**Six-inch folding FPV quadcopter frame kit**

**Who and why**
- Long-range pilots who build their own craft buy this frame from specialist shops and add their own motors and electronics.
- They walk to the launch site, so the craft must pack small and be repairable there.

**Targets**
- 300 kits a year, middle price.
- Frame at most 220 g.
- Folded, with 35 mm motors and no propellers: within 320 × 150 × 110 mm.
- 152.4 mm propellers, with discs at least 30 mm apart.
- Thrust of 12 N per motor, with no motor mount moving more than 2 mm.
- Carries a 0.45 kg battery and a 0.16 kg action camera. Take-off mass is up to 1.1 kg.
- A 50 N knock, sideways at a motor or on the nose, must not fold or break it.
- Stands on its own with the nose clear of the ground, and survives a level 10 cm drop at full mass.
- Folding and changing an arm need only hex keys, with the rest left assembled.
- Wet grass, dust, and 60 °C in a parked car.

**Must fit**
- Motors: four M3 on a 19 mm circle.
- Flight stacks: 30.5 and 20 mm squares, M3.
- Video transmitters: 20 mm square (M2 or M3) and 25.5 mm square (M2).
- FPV camera: 19 to 20 mm wide, M2 side screws, tilt 0 to 35°.
- Action camera: two-finger M5 joint, 3 mm fingers.
- GPS module: 20 mm square, up to 7 mm thick. It must face the sky when the craft flies 30° nose down.
- ISO metric fasteners.

**Our shop**
- We have lathes, laser, saws, printers, mills, routers, a press brake, moulding presses and a welding bench. Suppliers cover castings, injection moulding, springs, stampings, plating, sheet, bar and fasteners.

The designer's answer:

## What the limits ask for

The discs must be 30 mm apart, so neighbouring motors stand at least 152.4 + 30 = 182.4 mm apart. With 35 mm motors, fixed arms would make the craft at least 217 mm wide, against 150 mm packed. All four arms must therefore fold.

The hardest load on the hub is the 50 N side knock. On a 147 mm arm it makes 50 × 0.147 = 7.35 N m.

## Two arms on one axis

A pivot for each arm would lengthen the hub by about one arm root, 30 mm. In two 71 mm wide, 2.5 mm plates that is 10.7 cm³, or 17 g in carbon laminate, which is more than the whole mass margin of 9 g. It also doubles the pivot hardware.

I put both arms of a side on one axis, 27.5 mm from the centre line, with the front arm one level below the rear. The rear motor sits 147 mm from the pivot. The front one is 96 mm along the arm and 12 mm beside it. Opened, the motors are 208 mm apart at the front, 193 mm at the rear and 189 mm from front to rear, so the closest discs clear by nearly 37 mm.

The rear arms fold 31.5° and the front arms 116.5°, both rearward. The front motors then lie outside the rear arms, and the craft is 127 mm wide.

Each side turns on a stainless sleeve of 4.96 mm in 5 mm bores. Acetal shims of 0.5 mm separate arms and plates. The sleeve ends 0.9 mm short of the bottom of the recess in the cone washer above it, so the M3 pivot screw squeezes the shims and sets the friction.

## Keeping an arm open in a knock

Friction alone loses. An M3 screw pulling 1,500 N on two acetal faces (friction 0.2, mean radius 5 mm) holds 3 N m, against 7.35.

A shoulder screw 17.2 mm from the pivot passes through both plates and both arm roots. The knock puts 7,350 / 17.2 = 427 N on it. Between the plates that bends the 3.96 mm shank by about 1,250 N mm. Over 6.1 mm³ this is about 205 MPa, which is low for 12.9 steel. The thread only clamps.

A 7075 stop post between the plates sets the open and folded positions. Folded, the lock screws go back in and latch the rear arms. The front arms are held by friction only.

An inward knock on a folded rear arm leaves about 640 N on the top plate. A 3.1 mm spigot reaching 1.5 mm into the plate would bear on only 0.9 mm between the chamfers, at about 230 MPa, and might crush the hole. The post's spigots are therefore 3.9 mm thick and go through both plates. In the top one they bear on 1.9 mm, at 640 / (3.9 × 1.9) = 86 MPa.

## Arm stiffness against mass

The arms are 12 × 5 mm, so I = 12 × 5³ / 12 = 125 mm⁴. In phenolic laminate, at about 10 GPa, a rear arm would bend 12 × 147³ / (3 × 10,000 × 125) = 10 mm, which misses the 2 mm target.

Aluminium would be stiff enough. But the four arms are about 43 cm³ together, and 1.1 g/cm³ more than carbon adds 47 g, which breaks the mass limit.

The same outline in 3K carbon laminate, at 80 GPa along the arm, bends 12 × 147³ / (3 × 80,000 × 125) = 1.3 mm. Every routed piece is therefore carbon, and the process sheets give the layup.

## Three plates at three levels

The lower plate and deck enclose a bay 25 mm high. The short top plate closes the hub 11.5 mm above the deck. That height is two arms and three shims. Battery and hub both stand on the deck, and the screws at its tail are countersunk so that the pack lies flat.

The flight stack sits 21 mm behind the pivots, clear of the pivot standoffs and the side guards, so a USB plug can reach it. A video transmitter goes behind or ahead of it.

## A nose that holds the camera

Two cheeks of the same sheet stand 25 mm apart on two crossbars, which are ordinary bay standoffs. A 19 mm camera leaves 3 mm on each side. Silicone inserts of 3.1 mm fill this and press lightly on the camera.

Each cheek has a tab in the top plate and one in the lower plate. A 7075 bar lies across both toes, and the two skid screws pull it down, so skid, plate and cheeks form one clamped stack.

## Feet

Standing on the screw heads under its belly, the frame would hold its chin only about 2 mm off the ground. Two drooped prongs under the nose and the tail edge of the lower plate hold it 7° nose up, with the chin about 25 mm clear.

The prongs deepen from 3.8 mm at the tip to about 7.5 mm at the root, so that they spring along their whole length. In PETG a 10 cm drop is estimated at 41 to 56 MPa against 35 allowable, so the skid is printed in TPU 95A. If a drop presses a 50 mm prong flat, by 25 mm, its surface strains by about 3 × 25 × 5.6 / (2 × 50²) = 8%, and TPU 95A stretches to several times its length before it breaks. The skid's root reaches 7 mm below the plate, so it meets the ground before that and takes the rest of the blow.

## Mounts and guards

The action camera mount has three fingers with 3.2 mm gaps and an M5 screw. That screw is tightened only with a camera in place.

The GPS tray tilts from 35° tail down to 10° tail up, and one sprung wall grips the module. Below 15° tail down it reaches under the tail and touches the ground first, so it is set in the hand.

Arm guards snap on a spike at the end of each arm. As supplied, their lips lie on the upper face, where the motors go. For flight the builder swaps them side to side, lip down, under a motor screw.

## Making 300 sets

- **Plates, arms and cheeks** are routed. Tab slots and shoulders get cutter reliefs, so that square tabs seat.
- **Shims** are laser-cut.
- **Sleeves, posts, spacers, cones and standoffs** are turned from bar. The nut bar is sawn and tapped.
- **Guards, cover, mounts and skid** are printed. Nine injection moulds would not pay at 300 sets. PETG softens near 80 °C, which leaves room over a hot car.
- **Camera inserts** are soft, so they justify a simple compression mould.
- **Bought parts** are screws, nuts and heat-set inserts.

## Leads

Motor leads run along the arms into the open sides of the bay, with slack for folding. The GPS lead passes an 8.8 × 3.4 mm hole in the tail bracket. Antennas leave by two slots in its roof.

## Building it and changing an arm

The order is:

1. Lower plate with stack screws and standoffs.
2. Camera cage, nut bar and skid.
3. Side guards with the locknuts in their cups, then the tail bracket with its tray.
4. Deck, sleeves, shims, posts and arms, then the hub spacers.
5. Top plate, cones, and pivot and lock screws.
6. Action camera mount, screwed from below through a slot in the lower plate, then the arm guards.

The deck closes the cups, so a lock screw needs only one key. To change an arm, take out the lock and pivot screws, lift off the cone and draw the sleeve by the 1.1 mm that stands above the top plate. The top plate stays on.

## Check against the brief

- **Mass, 220 g:** to be weighed. Arms with guards 71 g, plates and cheeks 57 g, soft pieces and tray 28 g and metal 55 g add up to 211 g. That counts the prints as partly filled, at 0.8 g/cm³. Solid, they would add about 16 g and miss the limit.
- **Folded size:** met with the battery and action camera off, about 273 × 127 × 91 mm against 320 × 150 × 110 mm. Rear motors more than 25 mm tall add to the height, and up to 44 mm they stay within 110 mm.
- **Disc gap:** met, nearly 37 mm.
- **2 mm at 12 N:** to be tested with the arm on its hub. The rear arm alone bends 1.3 mm in carbon. Phenolic would miss, with 10 mm at the rear and nearly 3 mm at the front.
- **Battery and action camera:** places provided. Strength with both aboard is to be tested.
- **Side knock:** to be tested. With the arms open the lock screw holds, and the tight spot is the sleeve's shallow seat in the deck, at about 70 MPa. Folded, an inward knock goes through the stop post, whose spigot then presses the top plate at about 86 MPa.
- **Nose knock:** to be tested. The estimate is 22 MPa in a cheek's toe.
- **Standing, nose clear:** met, about 25 mm unloaded. TPU prongs sink an estimated 7 mm under the full craft.
- **10 cm drop:** to be tested with the TPU 95A skid, and also with the GPS tray lowered for flight, since the tray then lands before the tail. It is not built as a foot, so the tail edge must get a heel about 9 mm deep that lands first.
- **Hex keys only:** met for folding. The pivot screw has a nylon patch, since thread lock would have to be renewed at every arm change. How many changes the patch lasts, and whether the sleeve can be drawn with the fingers, are to be tested. The lock screws come right out, so they can be lost. That stays open until they are made captive or the kit includes spares.
- **Motor, stack and transmitter patterns:** met, with 3.2 mm holes on the 19 mm circle and the 30.5 and 20 mm squares, and 2.2 mm holes on the 25.5 mm square. M2 screws on the 20 mm square need washers.
- **Action camera joint:** met, with 3.2 mm gaps for 3 mm fingers.
- **FPV camera tilt:** to be tried with real cameras. The width is met: 19 to 20 mm leaves 3 to 2.5 mm a side for the soft 3.1 mm inserts.
- **GPS:** met, 35° of tilt against 30° and 7.9 mm under the lips for the 7 mm module.
- **ISO metric fasteners:** met for the threads, all M3 or M5. The lock screw, a shoulder screw ordered to length, and the heat-set inserts are not ISO standard parts, so the client must be asked whether they are allowed.
- **Wet grass, dust and 60 °C:** to be tested.
- **Price:** not costed.

design.py (build123d, millimetres) builds the pieces and their assembly, and ends with product, the parts list, where each made piece names the folder of its shop programs. Its other words: bodies: what moves as one, the first standing still; joins: how the copies of a body hold; joints: a tree, each at 0 in the pose drawn; after: joints that move first; holds_by: the pair that keeps a setting, or hand, or load; lifted: off the floor for this move; stops: copies that meet at the end of a range; order: each copy with the way it comes from, and how far; show: about six seconds of the product at work; comes_out: pulls right out; part_of: the larger machine; carries: the load of its use; yearly: how many are made in a year; spec: the ratings, loads, sizes and flows of such a product; tools: tool points with their payload. Part 1 of 2:

FILE: design.py
"""Six-inch folding FPV quadcopter frame kit, sold without motors or electronics.

Body frame: x to the craft's left, y to the tail, z up from the underside of the lower plate, y = 0 through
both arm pivots. The frame rests nose up on its skid and its tail. Corners of outlines are (x, y, radius).
"""
from math import asin, atan2, cos, degrees, hypot, radians, sin, sqrt, tan

from build123d import *


CARBON = "3K carbon fibre laminate"  # every routed piece; its layup is ordered on the process sheet
PLATE_LAYUP = "quasi-isotropic"
ARM_LAYUP = "0/90 core, three plies in four along X, 80 GPa or more in bending"  # the fibres run along the arm
TPU = "PETG"
SKID_FILAMENT = "TPU 95A"  # the landing skid: rigid prongs crack on landing


def turned(point, angle):
    """A point of the plane, turned about the origin."""
    x, y = point[:2]
    return x * cos(radians(angle)) - y * sin(radians(angle)), x * sin(radians(angle)) + y * cos(radians(angle))


def pairs(*points):
    """Each point and its mirror image across the centre line."""
    return [(side * x, y) for x, y in points for side in (1, -1)]


# Stock and fasteners
PLATE_T = 2.5
ARM_T = 5
SHIM_T = 0.5
EDGE = 0.3  # chamfer on routed and turned edges
SOFT_EDGE = 0.5  # chamfer on printed edges
PRINT_PLAY = 0.2
M3, M3_PITCH, M3_CORE, M3_CLEAR = 3, 0.5, 2.5, 3.2
M2_CLEAR = 2.2
SUNK_HEAD = 6.72  # ISO 10642 M3
FLANGED_HEAD = 6.9  # ISO 7380-2 M3
INSERT_HOLE, INSERT_DEPTH = 4, 5  # M3 x 4 heat-set insert
LOCKNUT_AF, LOCKNUT_H = 5.5, 4  # ISO 10511 M3

# Levels
BAY = 25
DECK_Z = PLATE_T + BAY
HUB_Z = DECK_Z + PLATE_T
FRONT_Z = HUB_Z + SHIM_T
REAR_Z = FRONT_Z + ARM_T + SHIM_T
TOP_Z = REAR_Z + ARM_T + SHIM_T
TOP_FACE = TOP_Z + PLATE_T
HUB_GAP = TOP_Z - HUB_Z

# Hub: both arms of a side turn on one sleeve, and one screw locks both
PIVOT = (27.5, 0)
LOCK = (21.3, -16)
POST = (16.7, -7.5)
MOUNT_SCREW = (6.8, -30)  # goes in through the rear slot of the grille
PIVOT_BORE, LOCK_BORE, HUB_PLAY = 5, 4, 0.04  # reamed H7
# The lock screw is ordered to length: its shoulder stays clear of the nut with thin sheets, so that it always clamps
LOCK_SHANK, LOCK_THREAD = 15.5, 6  # the ground shank bears in both plates and takes the arms' torque; the thread only clamps
# A sleeve stands in a seat of the deck, and out of the top plate: it centres the cone, and is drawn by that end to change an arm
SLEEVE_SEAT, SLEEVE_END = 1.2, 1.1
SLEEVE_D, SLEEVE_L = PIVOT_BORE - HUB_PLAY, SLEEVE_SEAT + HUB_GAP + PLATE_T + SLEEVE_END
POST_D, POST_L = 5, 2 * ARM_T  # a shim shorter than the two arms' stack, so it takes none of the clamping force
SPIGOT_D, SPIGOT_L = LOCK_BORE - 0.1, 2 * SHIM_T + PLATE_T  # fills both plates, whether the post rides high or low
SPACER_D, SPACER_SEAT_D, SPACER_SEAT = 5, 5.2, 0.5
CONE_D, CONE_TOP_D, CONE_H, CONE_RIM = 10.6, 7.8, 5.5, 0.8
CONE_BORE, CONE_SEAT = 5.8, 2.8
CONE_PILOT_D, CONE_PILOT = PIVOT_BORE + 0.1, SLEEVE_END + 0.9  # clears the sleeve's end with thin sheets too, so the screw squeezes the shims
SHIM = [(35.2, 2.5, 3), (27.9, 11.2, 3), (12.3, -4.7, 4), (12.3, -19.5, 3), (19.5, -26, 2), (27.4, -20.3, 3), (28.3, -14.3, 5)]
SHIM_PLAY = 0.2

# Arms: x along the arm from its pivot
ARM_W = 12
REAR_ANGLE, REAR_REACH, REAR_FOLD = 62, 147, 31.5  # folded, the largest motors stay 2 apart
FRONT_ANGLE, FRONT_REACH, FRONT_OFFSET, FRONT_FOLD = -30.5, 96, -12, 116.5  # folded, the largest motor stays 1 off the rear arm
REAR_ROOT, REAR_NECK = [(-26.5, -2, 2), (-28, -8.3, 1), (-16.5, -11.2, 6)], (10, 5)
FRONT_ROOT, FRONT_NECK = [(-5, -24.5, 3), (8.5, -26.7, 1)], 11.5
FRONT_EYE = [(4, 7.8, 7), (-7.6, 3, 4), (-7.6, -4, 4)]  # round the pivot
FRONT_HEEL = (16.5, 7.5)  # outer and inner radius of the face of the front root that meets the post when folded
# The lock screws go back into their nuts when the arms are folded, and there latch the rear arms by a step of the root
LATCH_STEP, LATCH_PLAY = (-19.5, -14.7, -13.2), 0.2
HEEL_ANGLE, HEEL_TIP = 70, 1.5  # the face of the rear root that meets the post when folded
MOTOR_CIRCLE, MOTOR_BORE = 19, 7  # motor base 19 x 19, M3 (2506 to 2807)
PAD_LOBE_R, PAD_WAIST, PAD_FLARE, PAD_START = 3.7, 8.6, 35, -20
SPIKE = [(8, -7.5, 0), (16.8, -7.5, 2), (23.5, -0.8, 1), (23.5, 1.5, 1), (8, 1.5, 0)]
GUARD = [(0, -5.2, 2), (3.8, -10, 2), (17.8, -10, 1.5), (29.3, 1.6, 1.5), (27.7, 3.5, 1.5), (9.4, 3.5, 2)]
GUARD_WALL, GUARD_MOUTH = 2.2, 12.2
# For flight the guards change sides and go on lip down, under the head of a motor screw; the motor stands on the other face
MOTOR_ROOM = 36  # clears the largest motor with that base, 35 across
# The guard's inner wall is slit free as a spring, and its barb drops into a notch of the spike; 11 N pull it off
NOTCH_X, NOTCH_R, NOTCH_DEPTH = 13.8, 1.8, 1.3
CATCH_ROOT, CATCH_SLIT = 26, 0.5
BARB_H, BARB_TOP, BARB_LEAD, BARB_BACK = 0.8, 0.4, 30, 45  # height over the spike's edge, land, angles of both flanks

# Top plate
TOP_PLATE = [(8.5, -41.5, 3), (12.9, -44, 1.2), (12.9, -46.3, 0.6), (17.2, -46.3, 1), (21.5, -28.5, 6), (27.8, -20.5, 4),
             (28.7, -14.5, 6), (36.2, 2.6, 3), (28, 12.2, 3), (11, -5, 4)]
TOP_HOLE, TOP_HOLE_D = (0, -10), 4.2
TIE_HOLE = (14, -23)
TOP_WINDOW = (6, 14)  # under the action camera mount

# Deck
CHEEK_WAY = [(12.2, -35.5, 0.8), (12.2, -29.5, 1.5), (15.3, -29.5, 1.5), (15.3, -35.5, 0.6)]  # the deck goes down past the cheeks
DECK = [(16.8, -35.5, 1.5), (30.5, -21, 3), (30.5, -12, 6), (35.5, -4, 5), (35.5, 6, 5), (21, 16, 10), (21, 31.5, 3), (17.3, 35, 3),
        (17.3, 48.5, 2), (16, 50, 2), (16, 74, 2), (17.6, 76, 2), (17.6, 80.8, 2), (14.8, 82.8, 2), (12.3, 101.3, 2)]
DECK_WINDOW_Y, DECK_WINDOW = 15, (9, 20, 5.5)  # width, length, length of the points
LEAD_WINDOW_Y, LEAD_WINDOW = -14, (22, 24, 4)
VENT_Y, VENT_PITCH, VENT_COUNT, VENT = 64.7, 19.7, 3, (6.8, 16, 4.8)
DECK_HOLES = {M3_CLEAR: pairs((17.2, 29), (19.3, 11)) + [(0, 97)],
              M3_CORE: pairs((11, 23), (11, 50)) + [(0, 32.5)],
              M2_CLEAR: pairs((14.7, 46.5), (14.7, 78.5))}  # for cable ties

# Bay
FRONT_STANDOFF = (19.8, -26)
TAIL_STANDOFF = (11, 74.5)  # the heads of its screws are sunk flush for the battery
STANDOFF_D, THREAD_DEPTH = 5, 8
COLLAR_D, COLLAR_L = 6.5, 2  # on the tail standoffs: holds the tail bracket under the deck
SLEEVE_BORE, SLEEVE_OUTSIDE = STANDOFF_D + 0.3, 8.6  # printed sleeves on the standoffs
NOSE_Y, TAIL_Y = -52.5, 102
LOWER_PLATE = [(20.5, NOSE_Y, 3), (25.5, -15, 6), (32, -6, 5), (32, 5, 5), (20.5, 17, 8), (19.5, 47, 20), (16, 88, 20), (13.5, 99, 4), (8, TAIL_Y, 4)]
# The flight stack stands behind the pivot standoffs and the side guards, so that a USB plug reaches it from either side
STACK_Y, STACK_LARGE, STACK_SMALL = 21, 30.5, 20  # flight stacks 30.5 x 30.5 and 20 x 20, M3
STACK_SCREW_L = 25  # for two boards on 8 mm grommets and a nut
REAR_VIDEO_Y, REAR_VIDEO = 56, 20  # video transmitter 20 x 20, M2 or M3
FRONT_VIDEO_Y, FRONT_VIDEO = -16, 25.5  # digital air unit 25.5 x 25.5, M2
GRILLE = [(-46, 18, 3), (-39.5, 11, 3), (MOUNT_SCREW[1], 20, 6.2)]  # y, length, width
BELLY_WINDOWS = [([(0, 85.5)], (12, 25, 3)), (pairs((20.5, -5.5)), (6, 17, 3))]
BOARD_WINDOWS = [(-12, (18, 23), (28, 10)), (STACK_Y, (12, 36), (30, 12)), (REAR_VIDEO_Y, (12, 27), (27, 12))]  # y, stem and bar of a cross

# Beak: outlines are (y, z)
CAGE_W = BAY  # the crossbars are bay standoffs
CHIN_BAR, BROW_BAR = (-85.3, 4.8), (-62, 35.3)
BEAK_FRONT, BEAK_SLOPE, BEAK_L = (-87.5, 36.7), 10.5, 41
TOP_TAB, FOOT_TAB, TAB_L, TAB_H = -34, -44.5, 6, 2.3
TAB_PLAY, SLOT_R = 0.1, 1.15  # the slots are cut to the measured sheet
CHEEK_BEVEL, CHEEK_TIP_R = 0.7, 0.8
RELIEF, CHEEK_R = (3.2, 1.4), 0.9  # cutter relief beside the tabs, and inside radius
TOE_Z = 6.3
# The toe has a gusset over the relief of its tab
CHEEK_TOE = [(-51.2, 10.3, 1.5), (-46, 9.3, 3), (-43.3, TOE_Z, 1), (-35.5, TOE_Z, 1), (-35.5, PLATE_T, CHEEK_TIP_R)]
# The skid's screws go into a bar that lies across both toes, and so clamp the cage on the lower plate
SKID_SCREW, SKID_SCREW_L, NUT_BAR = (9.5, -39.5), 14, (CAGE_W + 2 * PLATE_T, 6, 4)
CHEEK_CHIN = [(NOSE_Y - 1.2, 0.4, 0.8), (-88, 0.4, 3), (-97, 13, 2)]
GILL_W, GILL_ANGLE = 3.2, 46.5
GILLS = [((-69, 18.3), 19.5), ((-62.3, 18), 24.5), ((-55.4, 17.8), 25)]  # lower end, length
CHEEK_LINE, LINE_W, LINE_DEPTH = [(-88.7, 16.8), (-83.5, 10.4), (-76.5, 10.4), (-73.8, 13.3), (-53, 13.3), (-48.5, 17.7)], 1, 0.5
HEAD_SEAT_D, HEAD_SEAT_DEPTH = 6.8, 0.5
EYE = [(-88.6, 20.5, 2), (-86, 18.2, 2), (-83.2, 19.2, 1.5), (-82.6, 22.3, 1), (-77.2, 23.2, 2), (-72.2, 29.2, 1.5), (-66.5, 27, 2),
       (-64.6, 29.6, 2), (-67.4, 34, 2), (-84.4, 31.5, 1.5)]
EYE_FLANGE = [(-90.3, 19.5, 2), (-86.8, 16.5, 2), (-82.3, 18, 1.5), (-81.3, 21, 1), (-76.5, 22, 2), (-71.8, 27, 1.5), (-66, 25.8, 2), (-63.3, 29.5, 2)]
FLANGE_TOP = [(21.3, -3.2, 2), (2, -3.2, 1.5)]  # along and over the beak's slope
CAMERA_W, CAMERA_AXIS, CAMERA_HOLE = 19, (-84.8, 22.8), 2  # micro FPV camera, 19 to 20 wide, M2 side screws, 0 to 35 degrees
EYE_PROUD, EYE_BEAD = 0.6, 0.35  # the bead that buttons the insert into the cheek
EYE_SQUEEZE = 0.1  # of the silicone, in the eye and on each side of the narrowest camera
FLANGE_T = (CAGE_W - CAMERA_W) / 2 + EYE_SQUEEZE
COVER_T, COVER_W = 2.2, CAGE_W - 0.2
COVER = [(3.6, 12.8, 1.5), (7.3, 1.5, 3), (9.5, 0.3, 1.5), (COVER_W / 2, 0.3, 0.6), (COVER_W / 2, 41.5, 5), (8, 45.6, 4)]  # x, and way up the slope
LOUVRE_Y, LOUVRE_PITCH, LOUVRE_COUNT = 16, 10.5, 3
LOUVRE_W, LOUVRE_L, LOUVRE_BOW, LOUVRE_WEB, LOUVRE_DEPTH = 18.6, 4.4, 3.6, 10.6, 1.2
KEY_AT, KEY_D, KEY_H = (35.5, -4), 4, 1.2  # conical keys of the cover in dimples of the cheeks
KEY_RIB = (1.8, 8, 6.8)

# Action camera mount: three fingers for a GoPro-type M5 joint; outline (y, height over the top plate)
# Its screw is tightened only with a camera's fingers in the gaps, to 0.5 N m; empty, its nylon patch holds it
FINGER_T, FINGER_GAP, FINGER_R, MOUNT_W, GAP_FLOOR = 3, 3.2, 0.6, 21, 5.5
GAP_R = 1  # rounds the roots of the fingers
MOUNT_AXIS, MOUNT_BORE = (-35.3, 14), 5.2
MOUNT = [(-39.5, 0, 0), (-39.5, 3, 0), (-44.2, 11.2, 1), (-41, 22.5, 1), (-32, 22.5, 1.5), (-20.7, 3.5, 1), (-20.7, 0, 0)]
MIDDLE_FINGER_H = 21.6
MOUNT_FOOT, MOUNT_FOOT_T = [(11.5, -39.5, 1), (14.4, -36.5, 1.5), (14.4, -26, 3), (10.5, -20.7, 1)], 3
CLAMP_HEAD_D, CLAMP_HEAD_DEPTH = 10.6, 2.4
CLAMP_NUT_AF, CLAMP_NUT_H, CLAMP_NUT_DEPTH = 8, 2.5, 2.6  # ISO 4035 M5

# Side guards: a front panel that splays out to a rear panel; outlines (way along the panel, z)
SIDE_AT, SIDE_SPLAY, SIDE_X, SIDE_T, SIDE_HEM = (18.3, -42), 25, 33, 2.2, 14
SIDE_L = (SIDE_X - SIDE_AT[0]) / sin(radians(SIDE_SPLAY))
SIDE_KNEE_Y = SIDE_AT[1] + SIDE_L * cos(radians(SIDE_SPLAY))
SIDE_FRONT = [(-2.6, 24, 1.2), (6.7, 15.1, 0), (2.2, PLATE_T, 1), (16, PLATE_T, 3), (22, 5.6, 3), (26.2, 12.2, 2), (30.7, SIDE_HEM, 0),
              (SIDE_L, SIDE_HEM, 0), (SIDE_L, DECK_Z, 0), (2.5, DECK_Z, 0)]
SIDE_REAR = [(SIDE_KNEE_Y, SIDE_HEM, 0), (4, SIDE_HEM, 3), (14.2, 18, 1.5), (10.5, DECK_Z, 0), (SIDE_KNEE_Y, DECK_Z, 0)]
SIDE_WINDOW = [(10.2, 7.4), (16, 8.8), (19, 15.5), (14.3, 18.8)]
SIDE_BEVEL = [(7.8, 5.2), (17.2, 6.8), (21, 15.8), (12.8, 21)]
BROW = [(-0.2, 24), (9.5, 22.6), (20.5, 17), (30.5, 14.6), (33.5, 14.6), (33.5, 27), (3.2, 27)]
BROW_CREST = [(2, 24.3), (10, 24), (21, 20), (29.5, 17), (31, 17), (31, 25), (3.6, 25)]
BROW_H, SIDE_SLEEVE_H = 1.5, 7
NUT_CUP_D, NUT_CUP_FLOOR, CUP_WEB = 9.6, 1.6, 3  # shuts the lock screw's nut in under the deck
SIDE_TIP_Y = -43  # the tip is cut square

# Tail: outlines are (y, z)
TAIL_WALL, EAR_W = 1.8, 23
EAR_GAP, BULKHEAD_T = 12.4, 2.4
TAIL_FOOT_Z, TAIL_POST = 12.5, 9
TAIL_SOLE_Z = 8.5  # the flat under the ears, on which the bracket is printed
TRAY_AXIS, TRAY_TILT = (125, 20.5), -12
TRAY_LOW, TRAY_HIGH = -35, 10  # leaning back, the antenna faces the sky in nose-down cruise
BARREL_R, BARREL_PLAY = 3.3, 0.4
BULKHEAD_Y, HOOD_Y = TRAY_AXIS[0] - BARREL_R - BARREL_PLAY, 101.6
HOOD = [(76, 14.5, 32.5, 5, 37), (HOOD_Y, 14.5, 32.5, 5, 37), (111, 12.9, 30, 4.5, 36), (118, EAR_W / 2, 28.3, 5, 33.3),
        (132, EAR_W / 2, 26, 5, 28.5)]  # y, half width, height of the eaves, half width and height of the ridge
TAIL_SIDE = [(78, DECK_Z, 0), (78, 15.5, 0), (83, 15.5, 2), (91, 10, 4), (105, 10, 3), (109.5, 14.7, 1), (121.5, 7.5, 5), (128.5, 12, 5),
             (130, 24.6, 4), (BULKHEAD_Y, 24.6, 0), (BULKHEAD_Y, 38, 0), (HOOD_Y, 38, 0), (HOOD_Y, DECK_Z, 0)]
HOOD_FRONT = [(11.8, TAIL_STANDOFF[1], 0), (11.8, HOOD_Y + 1, 1), (4, 110.3, 1.5)]  # plan
TAIL_WINDOWS = [[(86.8, 28, 0), (88.5, 20.5, 1.5), (94, 20.5, 1.5), (96, 28, 0)], [(105.5, 19, 0.8), (117.8, 13, 1), (116.8, 21.8, 1)],
                [(111.5, 23.2, 0.5), (118.5, 24.2, 0.5), (118.5, 25.7, 0.5), (111.5, 24.7, 0.5)]]
AERIAL_AT, AERIAL_SLOT = (7.8, 112.3), (6, 3)
GPS_LEAD, GPS_LEAD_Z = (8.8, 3.4), 27.5  # passes a six-way 1 mm plug
LEDGE, LEDGE_Z = (1.8, 5.6), 12.5
NUT_BOSS_D = 10  # the locknut slides through the right ear and presses the barrel on the left one
GPS_POCKET = (20.4, 22.4)  # GPS module 20 x 20 and its plug
TRAY_Y, TRAY_WALL, TRAY_H, TRAY_DEPTH, TRAY_R = 24.5, 2, 12.8, 9.4, 2
TRAY_NOTCH = [(-4, 1.5, 1), (4, 1.5, 1), (5.6, 10, 0), (-5.6, 10, 0)]
TRAY_ARCH = [(-8, -1, 0), (8, -1, 0), (5, 2, 1.5), (-5, 2, 1.5)]  # from the middle of the underside
TRAY_GRIP, SPRUNG_LIP, FIXED_LIP, TRAY_LIP_Y, TRAY_LIP_L = 0.9, 1.2, 0.4, 23, 8
LIP_LEAD, LIP_LAND, LIP_BACK = 1.1, 0.1, 0.3  # heights of its faces, from the rim down
PUSH_OUT_W, TRAY_SLIT = 5, 0.5  # a window in the floor, through which the module is pushed out, and a slit in the rear wall
TRAY_STEP = (2, 1, 2.5)  # along the rear wall: width, and height at the front and at the wall
NECK_T, LUG_TOP, LUG_FOOT = 4.5, 5, 8

# Landing skid: drawn lying on the underside of its prongs
SKID_Y, SKID_DROOP = -27, 21.5
PRONG_W, PRONG_TIP_W, PRONG_TAPER, PRONG_L, PRONG_SPLAY, PRONG_TIP_X = 8.2, 6.6, 10, 68, 15, 25.2
# A prong is stout enough to stand the loaded craft on, and deepens toward its root so that its whole length springs
PRONG_TIP_T, PRONG_RISE = 3.8, 4.6  # depth at the tip, and angle of the upper face
SKID_ROOT, SKID_ROOT_X = (7.5, 21), 15  # rear end and crotch, and half the width at the screws
SKID_WINDOW_Y, SKID_WINDOW = -14.2, (7, 7)
SKID_GRIP, SKID_SEAT_D = 3, FLANGED_HEAD + 0.5  # its screws take 0.2 N m, those on carbon 0.4

# Places
SKID_AT = Location((0, SKID_Y, 0), (SKID_DROOP, 0, 0))
TRAY_AT = Location((0, *TRAY_AXIS), (TRAY_TILT, 0, 0))
COVER_AT = Location((0, *BEAK_FRONT), (BEAK_SLOPE, 0, 0))
FOOT = (SKID_AT * Pos(0, SOFT_EDGE - PRONG_L, 0)).position
HEEL_Y = TAIL_Y - EDGE
NOSE_UP = degrees(atan2(-FOOT.Z, HEEL_Y - FOOT.Y))
REST = Pos(0, 0, HEEL_Y * sin(radians(NOSE_UP))) * Rot(-NOSE_UP, 0, 0)
UP = (Align.CENTER, Align.CENTER, Align.MIN)
DOWN = (Align.CENTER, Align.CENTER, Align.MAX)


def outline(corners):
    """A polygon with a radius at each corner."""
    with BuildSketch() as shape:
        with BuildLine():
            FilletPolyline([c[:2] for c in corners], radius=[c[2] if len(c) > 2 else 0 for c in corners], close=True)
        make_face()
    return shape.sketch


def both_sides(half):
    """The whole outline from its half on +x."""
    return outline(half + [(-x, y, r) for x, y, r in reversed(half)])


def pointed(width, length, point):
    """A hexagonal window, long in y."""
    side = [(width / 2, point - length / 2, 2), (width / 2, length / 2 - point, 2), (0, length / 2, 1.5)]
    return outline(side + [(-x, -y, r) for x, y, r in side])


def rims(solid, axis=Axis.Z):
    """The edges of the two outermost faces along an axis."""
    levels = solid.faces().filter_by(axis).group_by(axis)
    return (levels[0] + levels[-1]).edges()


def on_arm(point, angle):
    """A point of the hub, as the arm at that angle sees it from its pivot."""
    return turned((point[0] - PIVOT[0], point[1] - PIVOT[1]), -angle)


def on_beak(way, height):
    """(y, z) of a point given along and over the beak's slope."""
    y, z = turned((way, height), BEAK_SLOPE)
    return BEAK_FRONT[0] + y, BEAK_FRONT[1] + z


def square(y, size):
    """The four screws of a board on the centre line."""
    return pairs((size / 2, y - size / 2), (size / 2, y + size / 2))


MOTOR_HOLES = [turned((MOTOR_CIRCLE / 2, 0), 45 + 90 * k) for k in range(4)]
SPIKE_EDGE = SPIKE[-1][1]
STACK_SCREWS = square(STACK_Y, STACK_LARGE)
BOARD_HOLES = {M3_CLEAR: STACK_SCREWS + square(STACK_Y, STACK_SMALL) + square(REAR_VIDEO_Y, REAR_VIDEO), M2_CLEAR: square(FRONT_VIDEO_Y, FRONT_VIDEO)}
STANDOFFS = pairs(FRONT_STANDOFF, PIVOT, TAIL_STANDOFF)


# ---- Routed plates

def tab_slots(y):
    """Round corners outside, where the cheek is bevelled, and cutter reliefs inside."""
    width, length, inside = PLATE_T + TAB_PLAY, TAB_L + TAB_PLAY, (CAGE_W - TAB_PLAY) / 2
    with BuildSketch() as slots:
        with Locations((inside, y)):
            add(outline([(0, -length / 2, 0), (width, -length / 2, SLOT_R), (width, length / 2, SLOT_R), (0, length / 2, 0)]))
            with GridLocations(0, length - 2 * SLOT_R, 1, 2):
                Circle(SLOT_R)
        mirror(about=Plane.YZ)
    return slots.sketch


def cross(y, stem, bar):
    """A window between the four screws of a board."""
    with BuildSketch() as window:
        with Locations((0, y)):
            Rectangle(*stem)
            Rectangle(*bar)
        fillet(window.vertices(), 2)
    return window.sketch


def make_top_plate():
    with BuildPart() as plate:
        with BuildSketch():
            add(both_sides(TOP_PLATE))
            with Locations((0, MOUNT_SCREW[1])):
                RectangleRounded(*TOP_WINDOW, 2, mode=Mode.SUBTRACT)
        extrude(amount=PLATE_T)
        chamfer(rims(plate), EDGE)
        extrude(tab_slots(TOP_TAB), PLATE_T, mode=Mode.SUBTRACT)
        for place, d in ((PIVOT, PIVOT_BORE), (LOCK, LOCK_BORE), (POST, LOCK_BORE)):
            with Locations(pairs(place)):
                Hole(d / 2)
        chamfer(plate.edges().filter_by(GeomType.CIRCLE).filter_by(lambda e: e.is_closed), EDGE)
        with Locations(pairs(MOUNT_SCREW)):
            Hole(M3_CLEAR / 2)
        with Locations(pairs(TIE_HOLE)):
            Hole(M2_CLEAR / 2)
        with Locations(TOP_HOLE):
            Hole(TOP_HOLE_D / 2)
    return plate.part


def make_deck():
    with BuildPart() as deck:
        with BuildSketch():
            add(both_sides(CHEEK_WAY + DECK))
            with Locations((0, DECK_WINDOW_Y)):
                add(pointed(*DECK_WINDOW), mode=Mode.SUBTRACT)
            with Locations((0, LEAD_WINDOW_Y)):
                add(pointed(*LEAD_WINDOW), mode=Mode.SUBTRACT)
            with Locations((0, VENT_Y)), GridLocations(0, VENT_PITCH, 1, VENT_COUNT):
                add(pointed(*VENT), mode=Mode.SUBTRACT)
        extrude(amount=PLATE_T)
        chamfer(rims(deck), EDGE)
        with Locations((0, 0, PLATE_T)):
            for place, d, depth in ((PIVOT, PIVOT_BORE, SLEEVE_SEAT), (MOUNT_SCREW, SPACER_SEAT_D, SPACER_SEAT)):
                with Locations(pairs(place)):
                    CounterBoreHole(M3_CLEAR / 2, d / 2, depth)
            for place, d in ((LOCK, LOCK_BORE), (POST, LOCK_BORE)):
                with Locations(pairs(place)):
                    CounterSinkHole(d / 2, d / 2 + EDGE, counter_sink_angle=90)
            with Locations(pairs(PIVOT)):
                Cone(PIVOT_BORE / 2, PIVOT_BORE / 2 + EDGE, EDGE, align=DOWN, mode=Mode.SUBTRACT)
        for d, places in DECK_HOLES.items():
            with Locations(places):
                Hole(d / 2)
        with Locations((0, 0, PLATE_T)), Locations(pairs(FRONT_STANDOFF, TAIL_STANDOFF)):
            CounterSinkHole(M3_CLEAR / 2, SUNK_HEAD / 2, counter_sink_angle=90)
    return deck.part


def make_lower_plate():
    with BuildPart() as plate:
        with BuildSketch():
            add(both_sides(LOWER_PLATE))
            for places, window in BELLY_WINDOWS:
                with Locations(places):
                    add(pointed(*window), mode=Mode.SUBTRACT)
            for window in BOARD_WINDOWS:
                add(cross(*window), mode=Mode.SUBTRACT)
            for y, length, width in GRILLE:
                with Locations((0, y)):
                    SlotOverall(length, width, mode=Mode.SUBTRACT)
        extrude(amount=PLATE_T)
        chamfer(rims(plate), EDGE)
        extrude(tab_slots(FOOT_TAB), PLATE_T, mode=Mode.SUBTRACT)
        with Locations(STANDOFFS + pairs(SKID_SCREW)):
            Hole(M3_CLEAR / 2)
        for d, places in BOARD_HOLES.items():
            with Locations(places):
                Hole(d / 2)
    return plate.part


def motor_pad():
    """The outer end of an arm, about the motor's axis: flare, four lobes, and the spike that carries the guard."""
    lobe = MOTOR_HOLES[0][0]
    flare_x, flare_y = (a + b for a, b in zip((-lobe, lobe), turned((0, PAD_LOBE_R), PAD_FLARE)))
    neck_x = flare_x - (flare_y - ARM_W / 2) / tan(radians(PAD_FLARE))
    half = [(PAD_START, ARM_W / 2, 0), (neck_x, ARM_W / 2, 12), (flare_x, flare_y, 0), (-lobe, PAD_WAIST, 0), (lobe, PAD_WAIST, 0),
            (lobe + PAD_LOBE_R, lobe, 0)]
    with BuildSketch() as pad:
        add(outline(half + [(x, -y, r) for x, y, r in reversed(half)]))
        add(outline(SPIKE))
        with Locations(MOTOR_HOLES):
            Circle(PAD_LOBE_R)
        fillet([v for v in pad.vertices() if abs(v.X) < lobe], 5)
        fillet([v for v in pad.vertices() if lobe < v.X < GUARD_MOUTH and any(abs(v.Y - c[1]) < 0.01 for c in SPIKE)], 1.7)
        Circle(MOTOR_BORE / 2, mode=Mode.SUBTRACT)
        with Locations((NOTCH_X, SPIKE_EDGE + NOTCH_R - NOTCH_DEPTH)):
            Circle(NOTCH_R, mode=Mode.SUBTRACT)
    return pad.sketch


def arm(root, motor, angle):
    with BuildPart() as part:
        with BuildSketch():
            add(outline(root))
            with Locations(motor):
                add(motor_pad())
            Circle(PIVOT_BORE / 2, mode=Mode.SUBTRACT)
            with Locations(on_arm(LOCK, angle)):
                Circle(LOCK_BORE / 2, mode=Mode.SUBTRACT)
        extrude(amount=ARM_T)
        chamfer(rims(part), EDGE)
        with Locations(motor), Locations(MOTOR_HOLES):
            Hole(M3_CLEAR / 2)
    return part.part


def make_rear_arm():
    half, end = ARM_W / 2, REAR_REACH + PAD_START
    stop = on_arm(POST, REAR_ANGLE)[1] - POST_D / 2  # this edge meets the post when the arm is open
    post_x, post_y = on_arm(POST, REAR_ANGLE + REAR_FOLD)
    touch_x, touch_y = (a + b for a, b in zip((post_x, post_y), turned((0, -POST_D / 2), HEEL_ANGLE)))
    heel = [(touch_x + (y - touch_y) / tan(radians(HEEL_ANGLE)), y, r) for y, r in ((touch_y + HEEL_TIP, 1), (stop, 3))]
    latch = on_arm(LOCK, REAR_ANGLE + REAR_FOLD)[1] - LOCK_BORE / 2 - LATCH_PLAY
    step = [(LATCH_STEP[2], stop, 2.7), (LATCH_STEP[1], latch, 1.5), (LATCH_STEP[0], latch, 3)]
    root = [*step, *REAR_ROOT, (REAR_NECK[0], -half, 30), (end, -half, 0), (end, half, 0), (REAR_NECK[1], half, 8), *heel]
    return arm(root, (REAR_REACH, 0), REAR_ANGLE)


def make_front_arm():
    ahead, behind, end = FRONT_OFFSET - ARM_W / 2, FRONT_OFFSET + ARM_W / 2, FRONT_REACH + PAD_START
    stop = on_arm(POST, FRONT_ANGLE)[0] + POST_D / 2  # this edge meets the post when the arm is open
    post_x, post_y = on_arm(POST, FRONT_ANGLE + FRONT_FOLD)
    face = degrees(atan2(post_y, post_x) - asin(POST_D / 2 / hypot(post_x, post_y)))
    heel = [(*turned((reach, 0), face), r) for reach, r in zip(FRONT_HEEL, (1, 2))]
    root = [(stop, -7, 2), (stop, -16, 6), *FRONT_ROOT, (FRONT_NECK, ahead, 4), (end, ahead, 0), (end, behind, 0), (FRONT_NECK, behind, 4),
            FRONT_EYE[0], *heel, *FRONT_EYE[1:]]
    return arm(root, (FRONT_REACH, FRONT_OFFSET), FRONT_ANGLE)


def tab(y, z, way):
    """Corners of a cheek's tab on the edge at height z, from front to rear, with a relief on each side."""
    half = [(RELIEF[0], z, 1), (0, z - way * RELIEF[1], CHEEK_R), (0, z + way * TAB_H, CHEEK_TIP_R)]
    return [(y - TAB_L / 2 - d, h, r) for d, h, r in half] + [(y + TAB_L / 2 + d, h, r) for d, h, r in reversed(half)]


def cheek_line():
    with BuildLine() as line:
        FilletPolyline(CHEEK_LINE, radius=3)
    return line.wire()


def make_left_cheek():
    brow = on_beak(BEAK_L, 0)
    corners = [(*BEAK_FRONT, 1.5), (*brow, 1), (brow[0], TOP_Z, CHEEK_R), *tab(TOP_TAB, TOP_Z, 1)[:4], (TOP_TAB + TAB_L / 2, 37, 3), *CHEEK_TOE,
               *reversed(tab(FOOT_TAB, PLATE_T, -1)), (NOSE_Y - 1.2, PLATE_T, CHEEK_R), *CHEEK_CHIN]
    with BuildPart() as cheek:
        with BuildSketch():
            add(outline(corners))
        extrude(amount=PLATE_T)
        chamfer(cheek.faces().sort_by(Axis.Z)[-1].edges(), CHEEK_BEVEL)
        with BuildSketch():
            add(outline(EYE))
            for foot, length in GILLS:
                with Locations(Location(foot, GILL_ANGLE) * Pos(length / 2, 0)):
                    SlotCenterToCenter(length, GILL_W)
        extrude(amount=PLATE_T, mode=Mode.SUBTRACT)
        chamfer([e for window in cheek.faces().sort_by(Axis.Z)[-1].inner_wires() for e in window.edges()], EDGE)
        with BuildSketch(Plane.XY.offset(PLATE_T)):
            SlotArc(cheek_line(), LINE_W)
        extrude(amount=-LINE_DEPTH, mode=Mode.SUBTRACT)
        with Locations((*CHIN_BAR, PLATE_T), (*BROW_BAR, PLATE_T)):
            CounterBoreHole(M3_CLEAR / 2, HEAD_SEAT_D / 2, HEAD_SEAT_DEPTH)
        with Locations(on_beak(*KEY_AT)):
            Cone(KEY_D / 2, 0, KEY_D / 2, align=UP, mode=Mode.SUBTRACT)
    return cheek.part


def make_right_cheek():
    return mirror(make_left_cheek(), Plane.XY)


def shim(post_d):
    with BuildPart() as part:
        with BuildSketch():
            add(outline(SHIM))
            for place, d in ((PIVOT, PIVOT_BORE), (POST, post_d), (LOCK, LOCK_BORE)):
                with Locations(place):
                    Circle((d + SHIM_PLAY) / 2, mode=Mode.SUBTRACT)
        extrude(amount=SHIM_T)
    return part.part


def make_thrust_shim():
    return shim(SPIGOT_D)


def make_middle_shim():
    return shim(POST_D)


def make_nut_bar():
    with BuildPart() as bar:
        Box(*NUT_BAR, align=UP)
        with Locations(pairs((SKID_SCREW[0], 0))):
            Hole(M3 / 2)
    return bar.part


# ---- Turned pieces

def make_cone_washer():
    with BuildPart() as cone:
        with BuildSketch(Plane.XZ):
            Polygon((0, 0), (CONE_D / 2, 0), (CONE_D / 2, CONE_RIM), (CONE_TOP_D / 2, CONE_H), (0, CONE_H), align=None)
        revolve(axis=Axis.Z)
        with Locations((0, 0, CONE_H)):
            CounterBoreHole(M3_CLEAR / 2, CONE_BORE / 2, CONE_H - CONE_SEAT)
        Cylinder(CONE_PILOT_D / 2, CONE_PILOT, align=UP, mode=Mode.SUBTRACT)
    return cone.part


def tube(d, length):
    with BuildPart() as part:
        Cylinder(d / 2, length, align=UP)
        chamfer(rims(part), EDGE)
        Hole(M3_CLEAR / 2)
    return part.part


def make_pivot_sleeve():
    return tube(SLEEVE_D, SLEEVE_L)


def make_hub_spacer():
    return tube(SPACER_D, SPACER_SEAT + HUB_GAP)


def make_stop_post():
    with BuildPart() as post:
        Cylinder(POST_D / 2, POST_L, align=UP)
        chamfer(rims(post), EDGE / 2)  # leaves a shoulder that rests on the shim
        with Locations((0, 0, -SPIGOT_L)):
            Cylinder(SPIGOT_D / 2, POST_L + 2 * SPIGOT_L, align=UP)
        chamfer(rims(post), EDGE)
    return post.part


def standoff(collar):
    with BuildPart() as part:
        Cylinder(STANDOFF_D / 2, BAY, align=UP)
        if collar:
            with Locations((0, 0, TAIL_FOOT_Z - PLATE_T)):
                Cylinder(COLLAR_D / 2, COLLAR_L, align=DOWN)
        chamfer(rims(part), EDGE)
        Hole(M3_CORE / 2)
        with Locations(Plane.XY.offset(BAY), Plane.YX):
            Hole(M3 / 2, THREAD_DEPTH)
    return part.part


def make_standoff():
    return standoff(collar=False)


def make_tail_standoff():
    return standoff(collar=True)


# ---- Printed and moulded pieces

def make_left_arm_guard():
    """About the motor's axis, z = 0 at the arm's underside."""
    wall, crest, rise = SPIKE_EDGE + PRINT_PLAY, SPIKE_EDGE - BARB_H, BARB_H + PRINT_PLAY
    back = NOTCH_X + sqrt(NOTCH_R ** 2 - (NOTCH_R - NOTCH_DEPTH) ** 2) - BARB_H / tan(radians(BARB_BACK))  # this flank lies on the notch's edge
    front = back - BARB_TOP
    barb = [(back + rise / tan(radians(BARB_BACK)), wall), (front - rise / tan(radians(BARB_LEAD)), wall), (front, crest), (back, crest)]
    low, high = CATCH_SLIT - PRINT_PLAY, ARM_T - CATCH_SLIT
    with BuildPart() as guard:
        with BuildSketch(Plane.XY.offset(-GUARD_WALL)):
            add(outline(GUARD))
        extrude(amount=ARM_T + 2 * GUARD_WALL)
        chamfer(rims(guard), SOFT_EDGE)
        with Locations((GUARD_MOUTH, 0, ARM_T)):
            Box(2 * GUARD_MOUTH, 2 * ARM_W, 2 * ARM_T, align=(Align.MAX, Align.CENTER, Align.MAX), mode=Mode.SUBTRACT)
        with BuildSketch(Plane.XY.offset(ARM_T)):
            with Locations((PRINT_PLAY / 2, PRINT_PLAY / 2)):  # the outer wall bears on the spike; the play lies on the spring's side
                add(outline(SPIKE))
            offset(amount=PRINT_PLAY / 2)
        extrude(amount=-ARM_T - PRINT_PLAY, mode=Mode.SUBTRACT)
        with Locations((0, 0, low)):
            Cylinder(MOTOR_ROOM / 2, GUARD_WALL + low, align=DOWN, mode=Mode.SUBTRACT)
        with Locations((CATCH_ROOT, wall, -PRINT_PLAY), (CATCH_ROOT, wall, high)):
            Box(CATCH_ROOT, ARM_W, CATCH_SLIT, align=(Align.MAX, Align.MIN, Align.MIN), mode=Mode.SUBTRACT)
        with Locations((CATCH_ROOT, wall, -PRINT_PLAY)):
            Box(CATCH_ROOT, 2 * CATCH_SLIT, ARM_T + PRINT_PLAY, align=(Align.MAX, Align.MAX, Align.MIN), mode=Mode.SUBTRACT)
        with BuildSketch(Plane.XY.offset(low)):
            add(outline(barb))
        extrude(amount=high - low)
        with Locations(MOTOR_HOLES[-1]):
            Hole(M3_CLEAR / 2)
    return guard.part


def make_right_arm_guard():
    return mirror(make_left_arm_guard(), Plane.XZ)


def make_left_camera_insert():
    """In the cheek's frame: a silicone grommet, whose flange the camera squeezes."""
    with BuildPart() as insert:
        with BuildSketch(Plane.XY.offset(PLATE_T)):
            add(outline(EYE))
            offset(amount=EYE_BEAD)
        extrude(amount=EYE_PROUD)
        fillet(insert.faces().sort_by(Axis.Z)[-1].edges(), EYE_BEAD)
        with BuildSketch():
            add(outline(EYE))
            offset(amount=EYE_SQUEEZE)
        extrude(amount=PLATE_T)
        with BuildSketch():
            add(outline(EYE_FLANGE + [(*on_beak(way, height), r) for way, height, r in FLANGE_TOP]))
        extrude(amount=-FLANGE_T)
        fillet(insert.faces().sort_by(Axis.Z)[0].edges(), 0.8)
        with Locations(CAMERA_AXIS):
            Hole(CAMERA_HOLE / 2)
    return insert.part


def make_right_camera_insert():
    return mirror(make_left_camera_insert(), Plane.XY)


def louvre(start):
    """A bowed vent of the beak cover, from start to its rear edge."""
    x = LOUVRE_W / 2
    with BuildSketch() as vent:
        with BuildLine():
            ThreePointArc((-x, start), (0, start + LOUVRE_BOW), (x, start))
            Line((x, start), (x, LOUVRE_L))
            ThreePointArc((x, LOUVRE_L), (0, LOUVRE_L + LOUVRE_BOW), (-x, LOUVRE_L))
            Line((-x, LOUVRE_L), (-x, start))
        make_face()
    return vent.sketch


def make_beak_cover():
    """y runs up the beak's slope, z = 0 is the outer face."""
    bar = turned((BROW_BAR[0] - BEAK_FRONT[0], BROW_BAR[1] - BEAK_FRONT[1]), -BEAK_SLOPE)
    with BuildPart() as cover:
        with BuildSketch():
            add(both_sides(COVER))
        extrude(amount=-COVER_T)
        with BuildSketch(Plane.YZ):
            with Locations((bar[0], -COVER_T)):
                Rectangle(SLEEVE_OUTSIDE, -bar[1] - COVER_T, align=(Align.CENTER, Align.MAX))
        extrude(amount=LOUVRE_WEB / 2, both=True)
        with Locations(Plane((0, *bar), z_dir=(1, 0, 0))):
            Cylinder(SLEEVE_OUTSIDE / 2, CAGE_W - 2 * (FLANGE_T + PRINT_PLAY))
            Hole(SLEEVE_BORE / 2)
        with BuildPart(mode=Mode.PRIVATE) as vent:  # a ramp in the middle, open at both ends
            loft([louvre(0), Pos(0, 0, -LOUVRE_DEPTH) * louvre(LOUVRE_L - LOUVRE_DEPTH)], ruled=True)
            with BuildSketch():
                add(louvre(0))
                Rectangle(LOUVRE_WEB, 2 * LOUVRE_PITCH, mode=Mode.SUBTRACT)
            extrude(amount=-COVER_T)
        with Locations([(0, LOUVRE_Y + k * LOUVRE_PITCH) for k in range(LOUVRE_COUNT)]):
            add(vent.part, mode=Mode.SUBTRACT)
        with Locations(pairs(((COVER_W - KEY_RIB[0]) / 2, KEY_AT[0]))):
            Box(*KEY_RIB, align=DOWN)
        with Locations([Plane((side * COVER_W / 2, *KEY_AT), z_dir=(side, 0, 0)) for side in (1, -1)]):
            Cone(KEY_D / 2, KEY_D / 2 - KEY_H, KEY_H, align=UP)
    return cover.part


def make_action_camera_mount():
    """z = 0 on the top plate."""
    with BuildPart() as mount:
        with BuildSketch(Plane.YZ):
            add(outline(MOUNT))
        extrude(amount=MOUNT_W / 2, both=True)
        with BuildSketch(Plane.XZ.offset(-MOUNT_AXIS[0])), Locations(pairs(((FINGER_T + FINGER_GAP) / 2, GAP_FLOOR))):
            RectangleRounded(FINGER_GAP, MOUNT_W, GAP_R, align=(Align.CENTER, Align.MIN))
        extrude(amount=MOUNT_W, both=True, mode=Mode.SUBTRACT)
        with Locations((0, MOUNT_AXIS[0], MIDDLE_FINGER_H)):
            Box(FINGER_T + FINGER_GAP, 2 * MOUNT_W, MOUNT_W, align=UP, mode=Mode.SUBTRACT)
        fillet(mount.faces().filter_by(Axis.X).edges().filter_by(lambda e: e.center().Z > GAP_FLOOR + GAP_R + 0.1), FINGER_R)
        with BuildPart():
            extrude(both_sides(MOUNT_FOOT), MOUNT_FOOT_T, dir=(0, 0, 1))
            chamfer(faces().sort_by(Axis.Z)[-1].edges(), SOFT_EDGE)
        with Locations(Plane((MOUNT_W / 2, *MOUNT_AXIS), z_dir=(1, 0, 0))):
            CounterBoreHole(MOUNT_BORE / 2, CLAMP_HEAD_D / 2, CLAMP_HEAD_DEPTH)
        with BuildSketch(Plane.YZ.offset(-MOUNT_W / 2)), Locations(MOUNT_AXIS):
            RegularPolygon(CLAMP_NUT_AF / 2 + 0.1, 6, major_radius=False, rotation=90)
        extrude(amount=CLAMP_NUT_DEPTH, mode=Mode.SUBTRACT)
        with Locations(pairs(MOUNT_SCREW)):
            Cylinder(INSERT_HOLE / 2, INSERT_DEPTH, align=UP, mode=Mode.SUBTRACT)
    return mount.part


def make_left_side_guard():
    """In the body frame."""
    panel = Plane((*SIDE_AT, 0), x_dir=(*turned((0, 1), -SIDE_SPLAY), 0), z_dir=(*turned((1, 0), -SIDE_SPLAY), 0))
    cup, cup_h = panel.to_local_coords(Vector(*LOCK, DECK_Z)), LOCKNUT_H + PRINT_PLAY + NUT_CUP_FLOOR
    with BuildPart() as guard:
        with BuildSketch(panel):
            add(outline(SIDE_FRONT))
        extrude(amount=-SIDE_T)
        with BuildSketch(Plane.YZ.offset(SIDE_X)):
            add(outline(SIDE_REAR))
        extrude(amount=-SIDE_T)
        loft([panel * outline(SIDE_BEVEL), panel.offset(-SIDE_T) * outline(SIDE_WINDOW)], ruled=True, mode=Mode.SUBTRACT)
        loft([panel * outline(BROW), panel.offset(BROW_H) * outline(BROW_CREST)], ruled=True)
        with Locations((*FRONT_STANDOFF, DECK_Z), (*PIVOT, DECK_Z)):
            Cylinder(SLEEVE_OUTSIDE / 2, SIDE_SLEEVE_H, align=DOWN)
        with BuildSketch(panel.offset(-SIDE_T)), Locations((cup.X, DECK_Z)):
            Rectangle(CUP_WEB, cup_h, align=(Align.CENTER, Align.MAX))
        extrude(amount=cup.Z + SIDE_T)
        with BuildSketch(Plane.XY.offset(DECK_Z)):
            SlotArc(Edge.make_line(FRONT_STANDOFF, LOCK), CUP_WEB)
            with Locations(LOCK):
                Circle(NUT_CUP_D / 2)
        extrude(amount=-cup_h)
        with BuildSketch(Plane.XY.offset(DECK_Z)), Locations(LOCK):
            RegularPolygon(LOCKNUT_AF / 2 + 0.1, 6, major_radius=False)
        extrude(amount=NUT_CUP_FLOOR - cup_h, mode=Mode.SUBTRACT)
        with BuildSketch(Plane.XY.offset(DECK_Z + NUT_CUP_FLOOR - cup_h)), Locations(LOCK):
            RegularPolygon(LOCKNUT_AF / 2 + 0.1, 6, major_radius=False)
        extrude(amount=-NUT_CUP_FLOOR, taper=45, mode=Mode.SUBTRACT)
        with Locations(LOCK):
            Hole(M3_CLEAR / 2 + 0.1)
        with BuildSketch(Plane.XY.offset(DECK_Z)), Locations(FRONT_STANDOFF, PIVOT):
            RegularPolygon(STANDOFF_D / 2, 6, major_radius=False)  # its flats grip the standoff
        extrude(amount=-SIDE_SLEEVE_H, mode=Mode.SUBTRACT)
        split(bisect_by=Plane.ZX.offset(SIDE_TIP_Y))
    return guard.part


def make_right_side_guard():
    return mirror(make_left_side_guard(), Plane.YZ)


def hood(wall):
    """The tail bracket's skin, lofted through its cross-sections, or the room a wall's thickness inside it."""
    sections = []
    for y, half, eaves, ridge_half, ridge in HOOD:
        slope = atan2(ridge - eaves, half - ridge_half)
        corners = [(half - wall, 0), (half - wall, eaves - wall * (1 / cos(slope) - tan(slope))), (ridge_half - wall * tan(slope / 2), ridge - wall)]
        sections.append(Plane.XZ.offset(-y) * outline(corners + [(-x, z) for x, z in reversed(corners)]))
    with BuildPart() as skin:
        loft(sections, ruled=True)
    return skin.part

def make_tail_bracket():
    """In the body frame."""
    y, z = TRAY_AXIS
    floor, back, inside = z - BARREL_R - BARREL_PLAY, HOOD[-1][0], BULKHEAD_Y - BULKHEAD_T
    ledge = [tuple(a + b for a, b in zip(TRAY_AXIS, turned((way, -BARREL_R), TRAY_LOW))) for way in LEDGE]  # meets the lowered tray
    hinge_room = [(BULKHEAD_Y, floor), (y - 1, floor - 0.3), *ledge, (back, ledge[1][1]), (back, TOP_Z), (BULKHEAD_Y, TOP_Z)]
    with BuildPart() as bracket:
        with BuildSketch(Plane.YZ):
            add(outline(TAIL_SIDE))
            for window in TAIL_WINDOWS:
                add(outline(window), mode=Mode.SUBTRACT)
        extrude(amount=EAR_W, both=True)
        add(hood(0), mode=Mode.INTERSECT)
        add(split(hood(TAIL_WALL), Plane.XZ.offset(-inside), mode=Mode.PRIVATE), mode=Mode.SUBTRACT)
        extrude(Plane.XY.offset(DECK_Z) * both_sides(HOOD_FRONT), BAY, dir=(0, 0, 1), mode=Mode.SUBTRACT)
        extrude(Plane.YZ * outline(hinge_room), EAR_GAP / 2, both=True, mode=Mode.SUBTRACT)
        with Locations((0, y, 0)):
            Box(EAR_GAP, EAR_W, LEDGE_Z, align=UP, mode=Mode.SUBTRACT)
        with BuildSketch(Plane.XY.offset(DECK_Z)), Locations(pairs(AERIAL_AT)):
            SlotOverall(*AERIAL_SLOT)
        extrude(amount=BAY, mode=Mode.SUBTRACT)
        with BuildSketch(Plane.XZ.offset(-BULKHEAD_Y)), Locations((0, GPS_LEAD_Z)):
            RectangleRounded(*GPS_LEAD, 1)
        extrude(amount=BULKHEAD_T, mode=Mode.SUBTRACT)
        with BuildSketch(Plane.YZ.offset(-EAR_W / 2)), Locations(TRAY_AXIS):
            Circle(NUT_BOSS_D / 2)
        extrude(amount=(EAR_W - EAR_GAP) / 2)
        with BuildSketch(Plane.YZ.offset(-EAR_W / 2)), Locations(TRAY_AXIS):
            RegularPolygon(LOCKNUT_AF / 2 + 0.1, 6, major_radius=False, rotation=90)
        extrude(amount=(EAR_W - EAR_GAP) / 2, mode=Mode.SUBTRACT)
        with Locations(Plane((0, y, z), z_dir=(1, 0, 0))):
            Hole(M3_CLEAR / 2)
        with BuildSketch(Plane.XY.offset(TAIL_FOOT_Z)), Locations(pairs(TAIL_STANDOFF)):
            RectangleRounded(TAIL_POST, TAIL_POST, 2)
            Circle(SLEEVE_BORE / 2, mode=Mode.SUBTRACT)
        extrude(amount=DECK_Z - TAIL_FOOT_Z)
        split(bisect_by=Plane.XY.offset(TAIL_SOLE_Z))
    return bracket.part


def make_gps_tray():
    """About its hinge, x along the cross screw."""
    width, length = (size + 2 * TRAY_WALL for size in GPS_POCKET)
    front, rim, wall_y = TRAY_Y - length / 2, TRAY_H - BARREL_R, -BARREL_R - BARREL_PLAY
    lug = [turned(p, -TRAY_HIGH) for p in ((wall_y, LUG_TOP), (wall_y, LUG_TOP / 2), (-2.5, 0))]  # meets the bulkhead when raised
    side, back, floor = GPS_POCKET[0] / 2, TRAY_Y + GPS_POCKET[1] / 2, rim - TRAY_DEPTH
    nose, under = rim - LIP_LEAD, rim - LIP_LEAD - LIP_LAND - LIP_BACK
    fixed_lip = [(-side, rim), (FIXED_LIP - side, nose), (FIXED_LIP - side, nose - LIP_LAND), (-side, under)]
    sprung_lip = [(side, rim), (side - FIXED_LIP, rim), (side - SPRUNG_LIP, nose), (side - SPRUNG_LIP, nose - LIP_LAND), (side - TRAY_GRIP, under),
                  (side - TRAY_GRIP, floor + 2 * TRAY_GRIP), (side, floor + TRAY_GRIP)]
    step = [(back, floor), (back, floor + TRAY_STEP[2]), (back - TRAY_STEP[0], floor + TRAY_STEP[1]), (back - TRAY_STEP[0], floor)]
    with BuildPart() as tray:
        with BuildSketch(Plane.XY.offset(-BARREL_R)), Locations((0, TRAY_Y)):
            RectangleRounded(width, length, TRAY_R)
        extrude(amount=TRAY_H)
        chamfer(rims(tray), SOFT_EDGE)
        with BuildSketch(Plane.XY.offset(rim)), Locations((0, TRAY_Y)):
            RectangleRounded(*GPS_POCKET, 0.6)
        extrude(amount=-TRAY_DEPTH, mode=Mode.SUBTRACT)
        with BuildSketch(Plane.YZ), Locations((TRAY_Y, -BARREL_R)):
            add(outline(TRAY_ARCH))
        extrude(amount=width, both=True, mode=Mode.SUBTRACT)
        with BuildSketch(Plane.XZ.offset(-front)):
            add(outline(TRAY_NOTCH))
        extrude(amount=-TRAY_WALL, mode=Mode.SUBTRACT)
        extrude(Plane.YZ * outline(step), side, both=True)
        with BuildSketch(Plane.XY.offset(rim)):
            with Locations((side - PUSH_OUT_W / 2, TRAY_Y)):
                RectangleRounded(PUSH_OUT_W, GPS_POCKET[1], 0.6)
            with Locations((side - TRAY_SLIT / 2, back)):
                Rectangle(TRAY_SLIT, 2 * TRAY_WALL)
        extrude(amount=-TRAY_H, mode=Mode.SUBTRACT)
        for lip in (fixed_lip, sprung_lip):
            extrude(Plane.XZ.offset(-TRAY_LIP_Y) * outline(lip), TRAY_LIP_L, dir=(0, 1, 0))
        with BuildSketch(Plane.YZ.offset(EAR_GAP / 2)):
            Circle(BARREL_R)
            with Locations((0, -BARREL_R)):
                Rectangle(front + TRAY_WALL, NECK_T, align=Align.MIN)
            add(outline([(0, 0), (LUG_FOOT, NECK_T - BARREL_R), *lug]))
        extrude(amount=BARREL_PLAY - EAR_GAP)
        with Locations(Plane.YZ):
            Hole(M3_CLEAR / 2)
    return tray.part


def make_landing_skid():
    middle = lambda way: PRONG_TIP_X - (PRONG_L - way) * tan(radians(PRONG_SPLAY))
    knee = PRONG_L - PRONG_TAPER
    shoulder = PRONG_L - (PRONG_TIP_X + PRONG_W / 2 - SKID_ROOT_X) / tan(radians(PRONG_SPLAY))
    half = [(SKID_ROOT_X, -SKID_ROOT[0], 3), (SKID_ROOT_X, -shoulder, 10), (middle(knee) + PRONG_W / 2, -knee, 10),
            (PRONG_TIP_X + PRONG_TIP_W / 2, -PRONG_L, 1.5), (PRONG_TIP_X - PRONG_TIP_W / 2, -PRONG_L, 1.5),
            (middle(knee) - PRONG_W / 2, -knee, 10), (middle(SKID_ROOT[1]) - PRONG_W / 2, -SKID_ROOT[1], 7)]
    plate = Plane(SKID_AT.inverse())  # the underside of the lower plate
    back = Plane(Location((0, -PRONG_L, PRONG_TIP_T), (PRONG_RISE, 0, 0)))  # the upper face of the prongs
    with BuildPart() as skid:
        with BuildSketch():
            add(both_sides(half))
        extrude(amount=3 * PRONG_TIP_T)
        split(bisect_by=back, keep=Keep.BOTTOM)
        fillet(skid.faces().sort_by(Axis.Z)[-1].edges(), 1)
        chamfer(skid.faces().sort_by(Axis.Z)[0].edges(), SOFT_EDGE)
        split(bisect_by=plate, keep=Keep.BOTTOM)
        with BuildSketch(), Locations((0, SKID_WINDOW_Y)):
            RectangleRounded(*SKID_WINDOW, 2)
        extrude(amount=3 * PRONG_TIP_T, mode=Mode.SUBTRACT)
        with Locations(plate), Locations(pairs(SKID_SCREW)):
            Hole(M3_CLEAR / 2)
            with Locations((0, 0, -SKID_GRIP)):
                Cylinder(SKID_SEAT_D / 2, 2 * SKID_GRIP, align=DOWN, mode=Mode.SUBTRACT)
    return skid.part


# ---- Bought fasteners

def screw(d, length, head, key, key_depth):
    """head: points (r, z) from the shank to the top face; three in a tuple make an arc."""
    top = head[-1][-1] if isinstance(head[-1][0], tuple) else head[-1]
    with BuildPart() as part:
        with BuildSketch(Plane.XZ):
            with BuildLine():
                flat = [p[0] if isinstance(p[0], tuple) else p for p in head]
                Polyline(top, (0, top[1]), (0, -length), (0.38 * d, -length), (d / 2, 0.12 * d - length), *flat)
                if isinstance(head[-1][0], tuple):
                    ThreePointArc(*head[-1])
            make_face()
        revolve(axis=Axis.Z)
        with BuildSketch(Plane.XY.offset(top[1])):
            RegularPolygon(key / 2, 6, major_radius=False)
        extrude(amount=-key_depth, mode=Mode.SUBTRACT)
    return part.part


def make_button_screw(length):
    return screw(M3, length, [(1.5, 0), (2.85, 0), ((2.85, 0.25), (2.2, 1.1), (1.25, 1.65))], 2, 1.1)


def make_flanged_screw(length):
    return screw(M3, length, [(1.5, 0), (FLANGED_HEAD / 2, 0), (FLANGED_HEAD / 2, 0.6), ((2.6, 0.6), (2.05, 1.25), (1.25, 1.65))], 2, 1.1)


def make_lock_screw():
    r = (LOCK_BORE - HUB_PLAY) / 2
    shank = [(1.5, -LOCK_SHANK), (r - EDGE, -LOCK_SHANK), (r, EDGE - LOCK_SHANK), (r, 0)]
    return screw(M3, LOCK_SHANK + LOCK_THREAD, [*shank, (3.5, 0), (3.5, 1.1), (3.1, 1.5)], 2, 1.3)


def make_pivot_screw():
    return screw(M3, 25, [(1.5, 0), (2.75, 0), (2.75, 2.7), (2.5, 3)], 2.5, 1.6)


def make_sunk_screw():
    return screw(M3, 8, [(1.5, -1.86), (SUNK_HEAD / 2, 0)], 2, 1.4)


def make_clamp_screw():
    return screw(5, 20, [(2.5, 0), (4.75, 0), ((4.75, 0.4), (3.6, 1.85), (1.9, 2.75))], 3, 1.8)


def nut(d, flats, height, collar=0):
    with BuildPart() as part:
        with BuildSketch():
            RegularPolygon(flats / 2, 6, major_radius=False)
        extrude(amount=height)
        with BuildPart(mode=Mode.INTERSECT):
            Cylinder(0.58 * flats, height, align=UP)
            chamfer(edges().filter_by(GeomType.CIRCLE), 0.07 * flats)
        if collar:
            with Locations((0, 0, height)):
                Cone(2.6, 2.2, collar, align=UP)
        Hole(d / 2)
    return part.part


def make_stack_nut():
    return nut(M3, LOCKNUT_AF, 1.5)


def make_locknut():
    return nut(M3, LOCKNUT_AF, 2.4, collar=1.6)


def make_clamp_nut():
    return nut(5, CLAMP_NUT_AF, CLAMP_NUT_H)


def make_heat_set_insert():
    with BuildPart() as part:
        Cylinder(INSERT_HOLE / 2, 4, align=DOWN)
        Hole(M3 / 2)
    return part.part


# ---- Assembly

def at(point, z, flip=False):
    """Upright, or head down, at a point of the plan."""
    return REST * Location((*point, z), (180 * flip, 0, 0))


def across(x, point):
    """At (y, z) on the plane x, pointing away from the centre line."""
    return REST * Location(Plane((x, *point), x_dir=(0, 0, 1), z_dir=(1 if x > 0 else -1, 0, 0)))


def cheek_at(side):
    return REST * Location(Plane.YZ.offset(side * CAGE_W / 2))


def flat_at(side, z, thickness):
    """A flat piece drawn for the left side; on the right it is turned over."""
    return REST * (Pos(0, 0, z) if side > 0 else Location((0, 0, z + thickness), (0, 180, 0)))


def arm_at(side, z, angle):
    return flat_at(side, z, ARM_T) * Location(PIVOT, angle)


def guard_at(side, z, angle, motor):
    x, y = turned(motor, angle)
    return REST * Location((side * (PIVOT[0] + x), PIVOT[1] + y, z), (0, 0, 90 + side * (angle - 90)))


REAR_MOTOR, FRONT_MOTOR = (REAR_REACH, 0), (FRONT_REACH, FRONT_OFFSET)
CHEEK_SEAT = CAGE_W / 2 + PLATE_T - HEAD_SEAT_DEPTH
CLAMP_AXIS = (MOUNT_AXIS[0], TOP_FACE + MOUNT_AXIS[1])
TRAY_SCREW_L = 22

if __name__ == "__main__":
    rear_arm, front_arm, thrust_shim, middle_shim = make_rear_arm(), make_front_arm(), make_thrust_shim(), make_middle_shim()
    left_guard, right_guard = make_left_arm_guard(), make_right_arm_guard()
    bay_standoff, tail_standoff, cone, sleeve = make_standoff(), make_tail_standoff(), make_cone_washer(), make_pivot_sleeve()
    post, spacer, locknut, heat_set_insert = make_stop_post(), make_hub_spacer(), make_locknut(), make_heat_set_insert()
    short_screw, long_screw, sunk_screw = make_button_screw(8), make_button_screw(20), make_sunk_screw()
    pivot_screw, lock_screw, stack_nut = make_pivot_screw(), make_lock_screw(), make_stack_nut()
    stack_screw, skid_screw = make_button_screw(STACK_SCREW_L), make_flanged_screw(SKID_SCREW_L)
    assembly = Compound(children=[
        at((0, 0), DECK_Z) * make_deck(),  # Deck-1
        at((0, 0), TOP_Z) * make_top_plate(),  # Top plate-1
        REST * make_lower_plate(),  # Lower plate-1
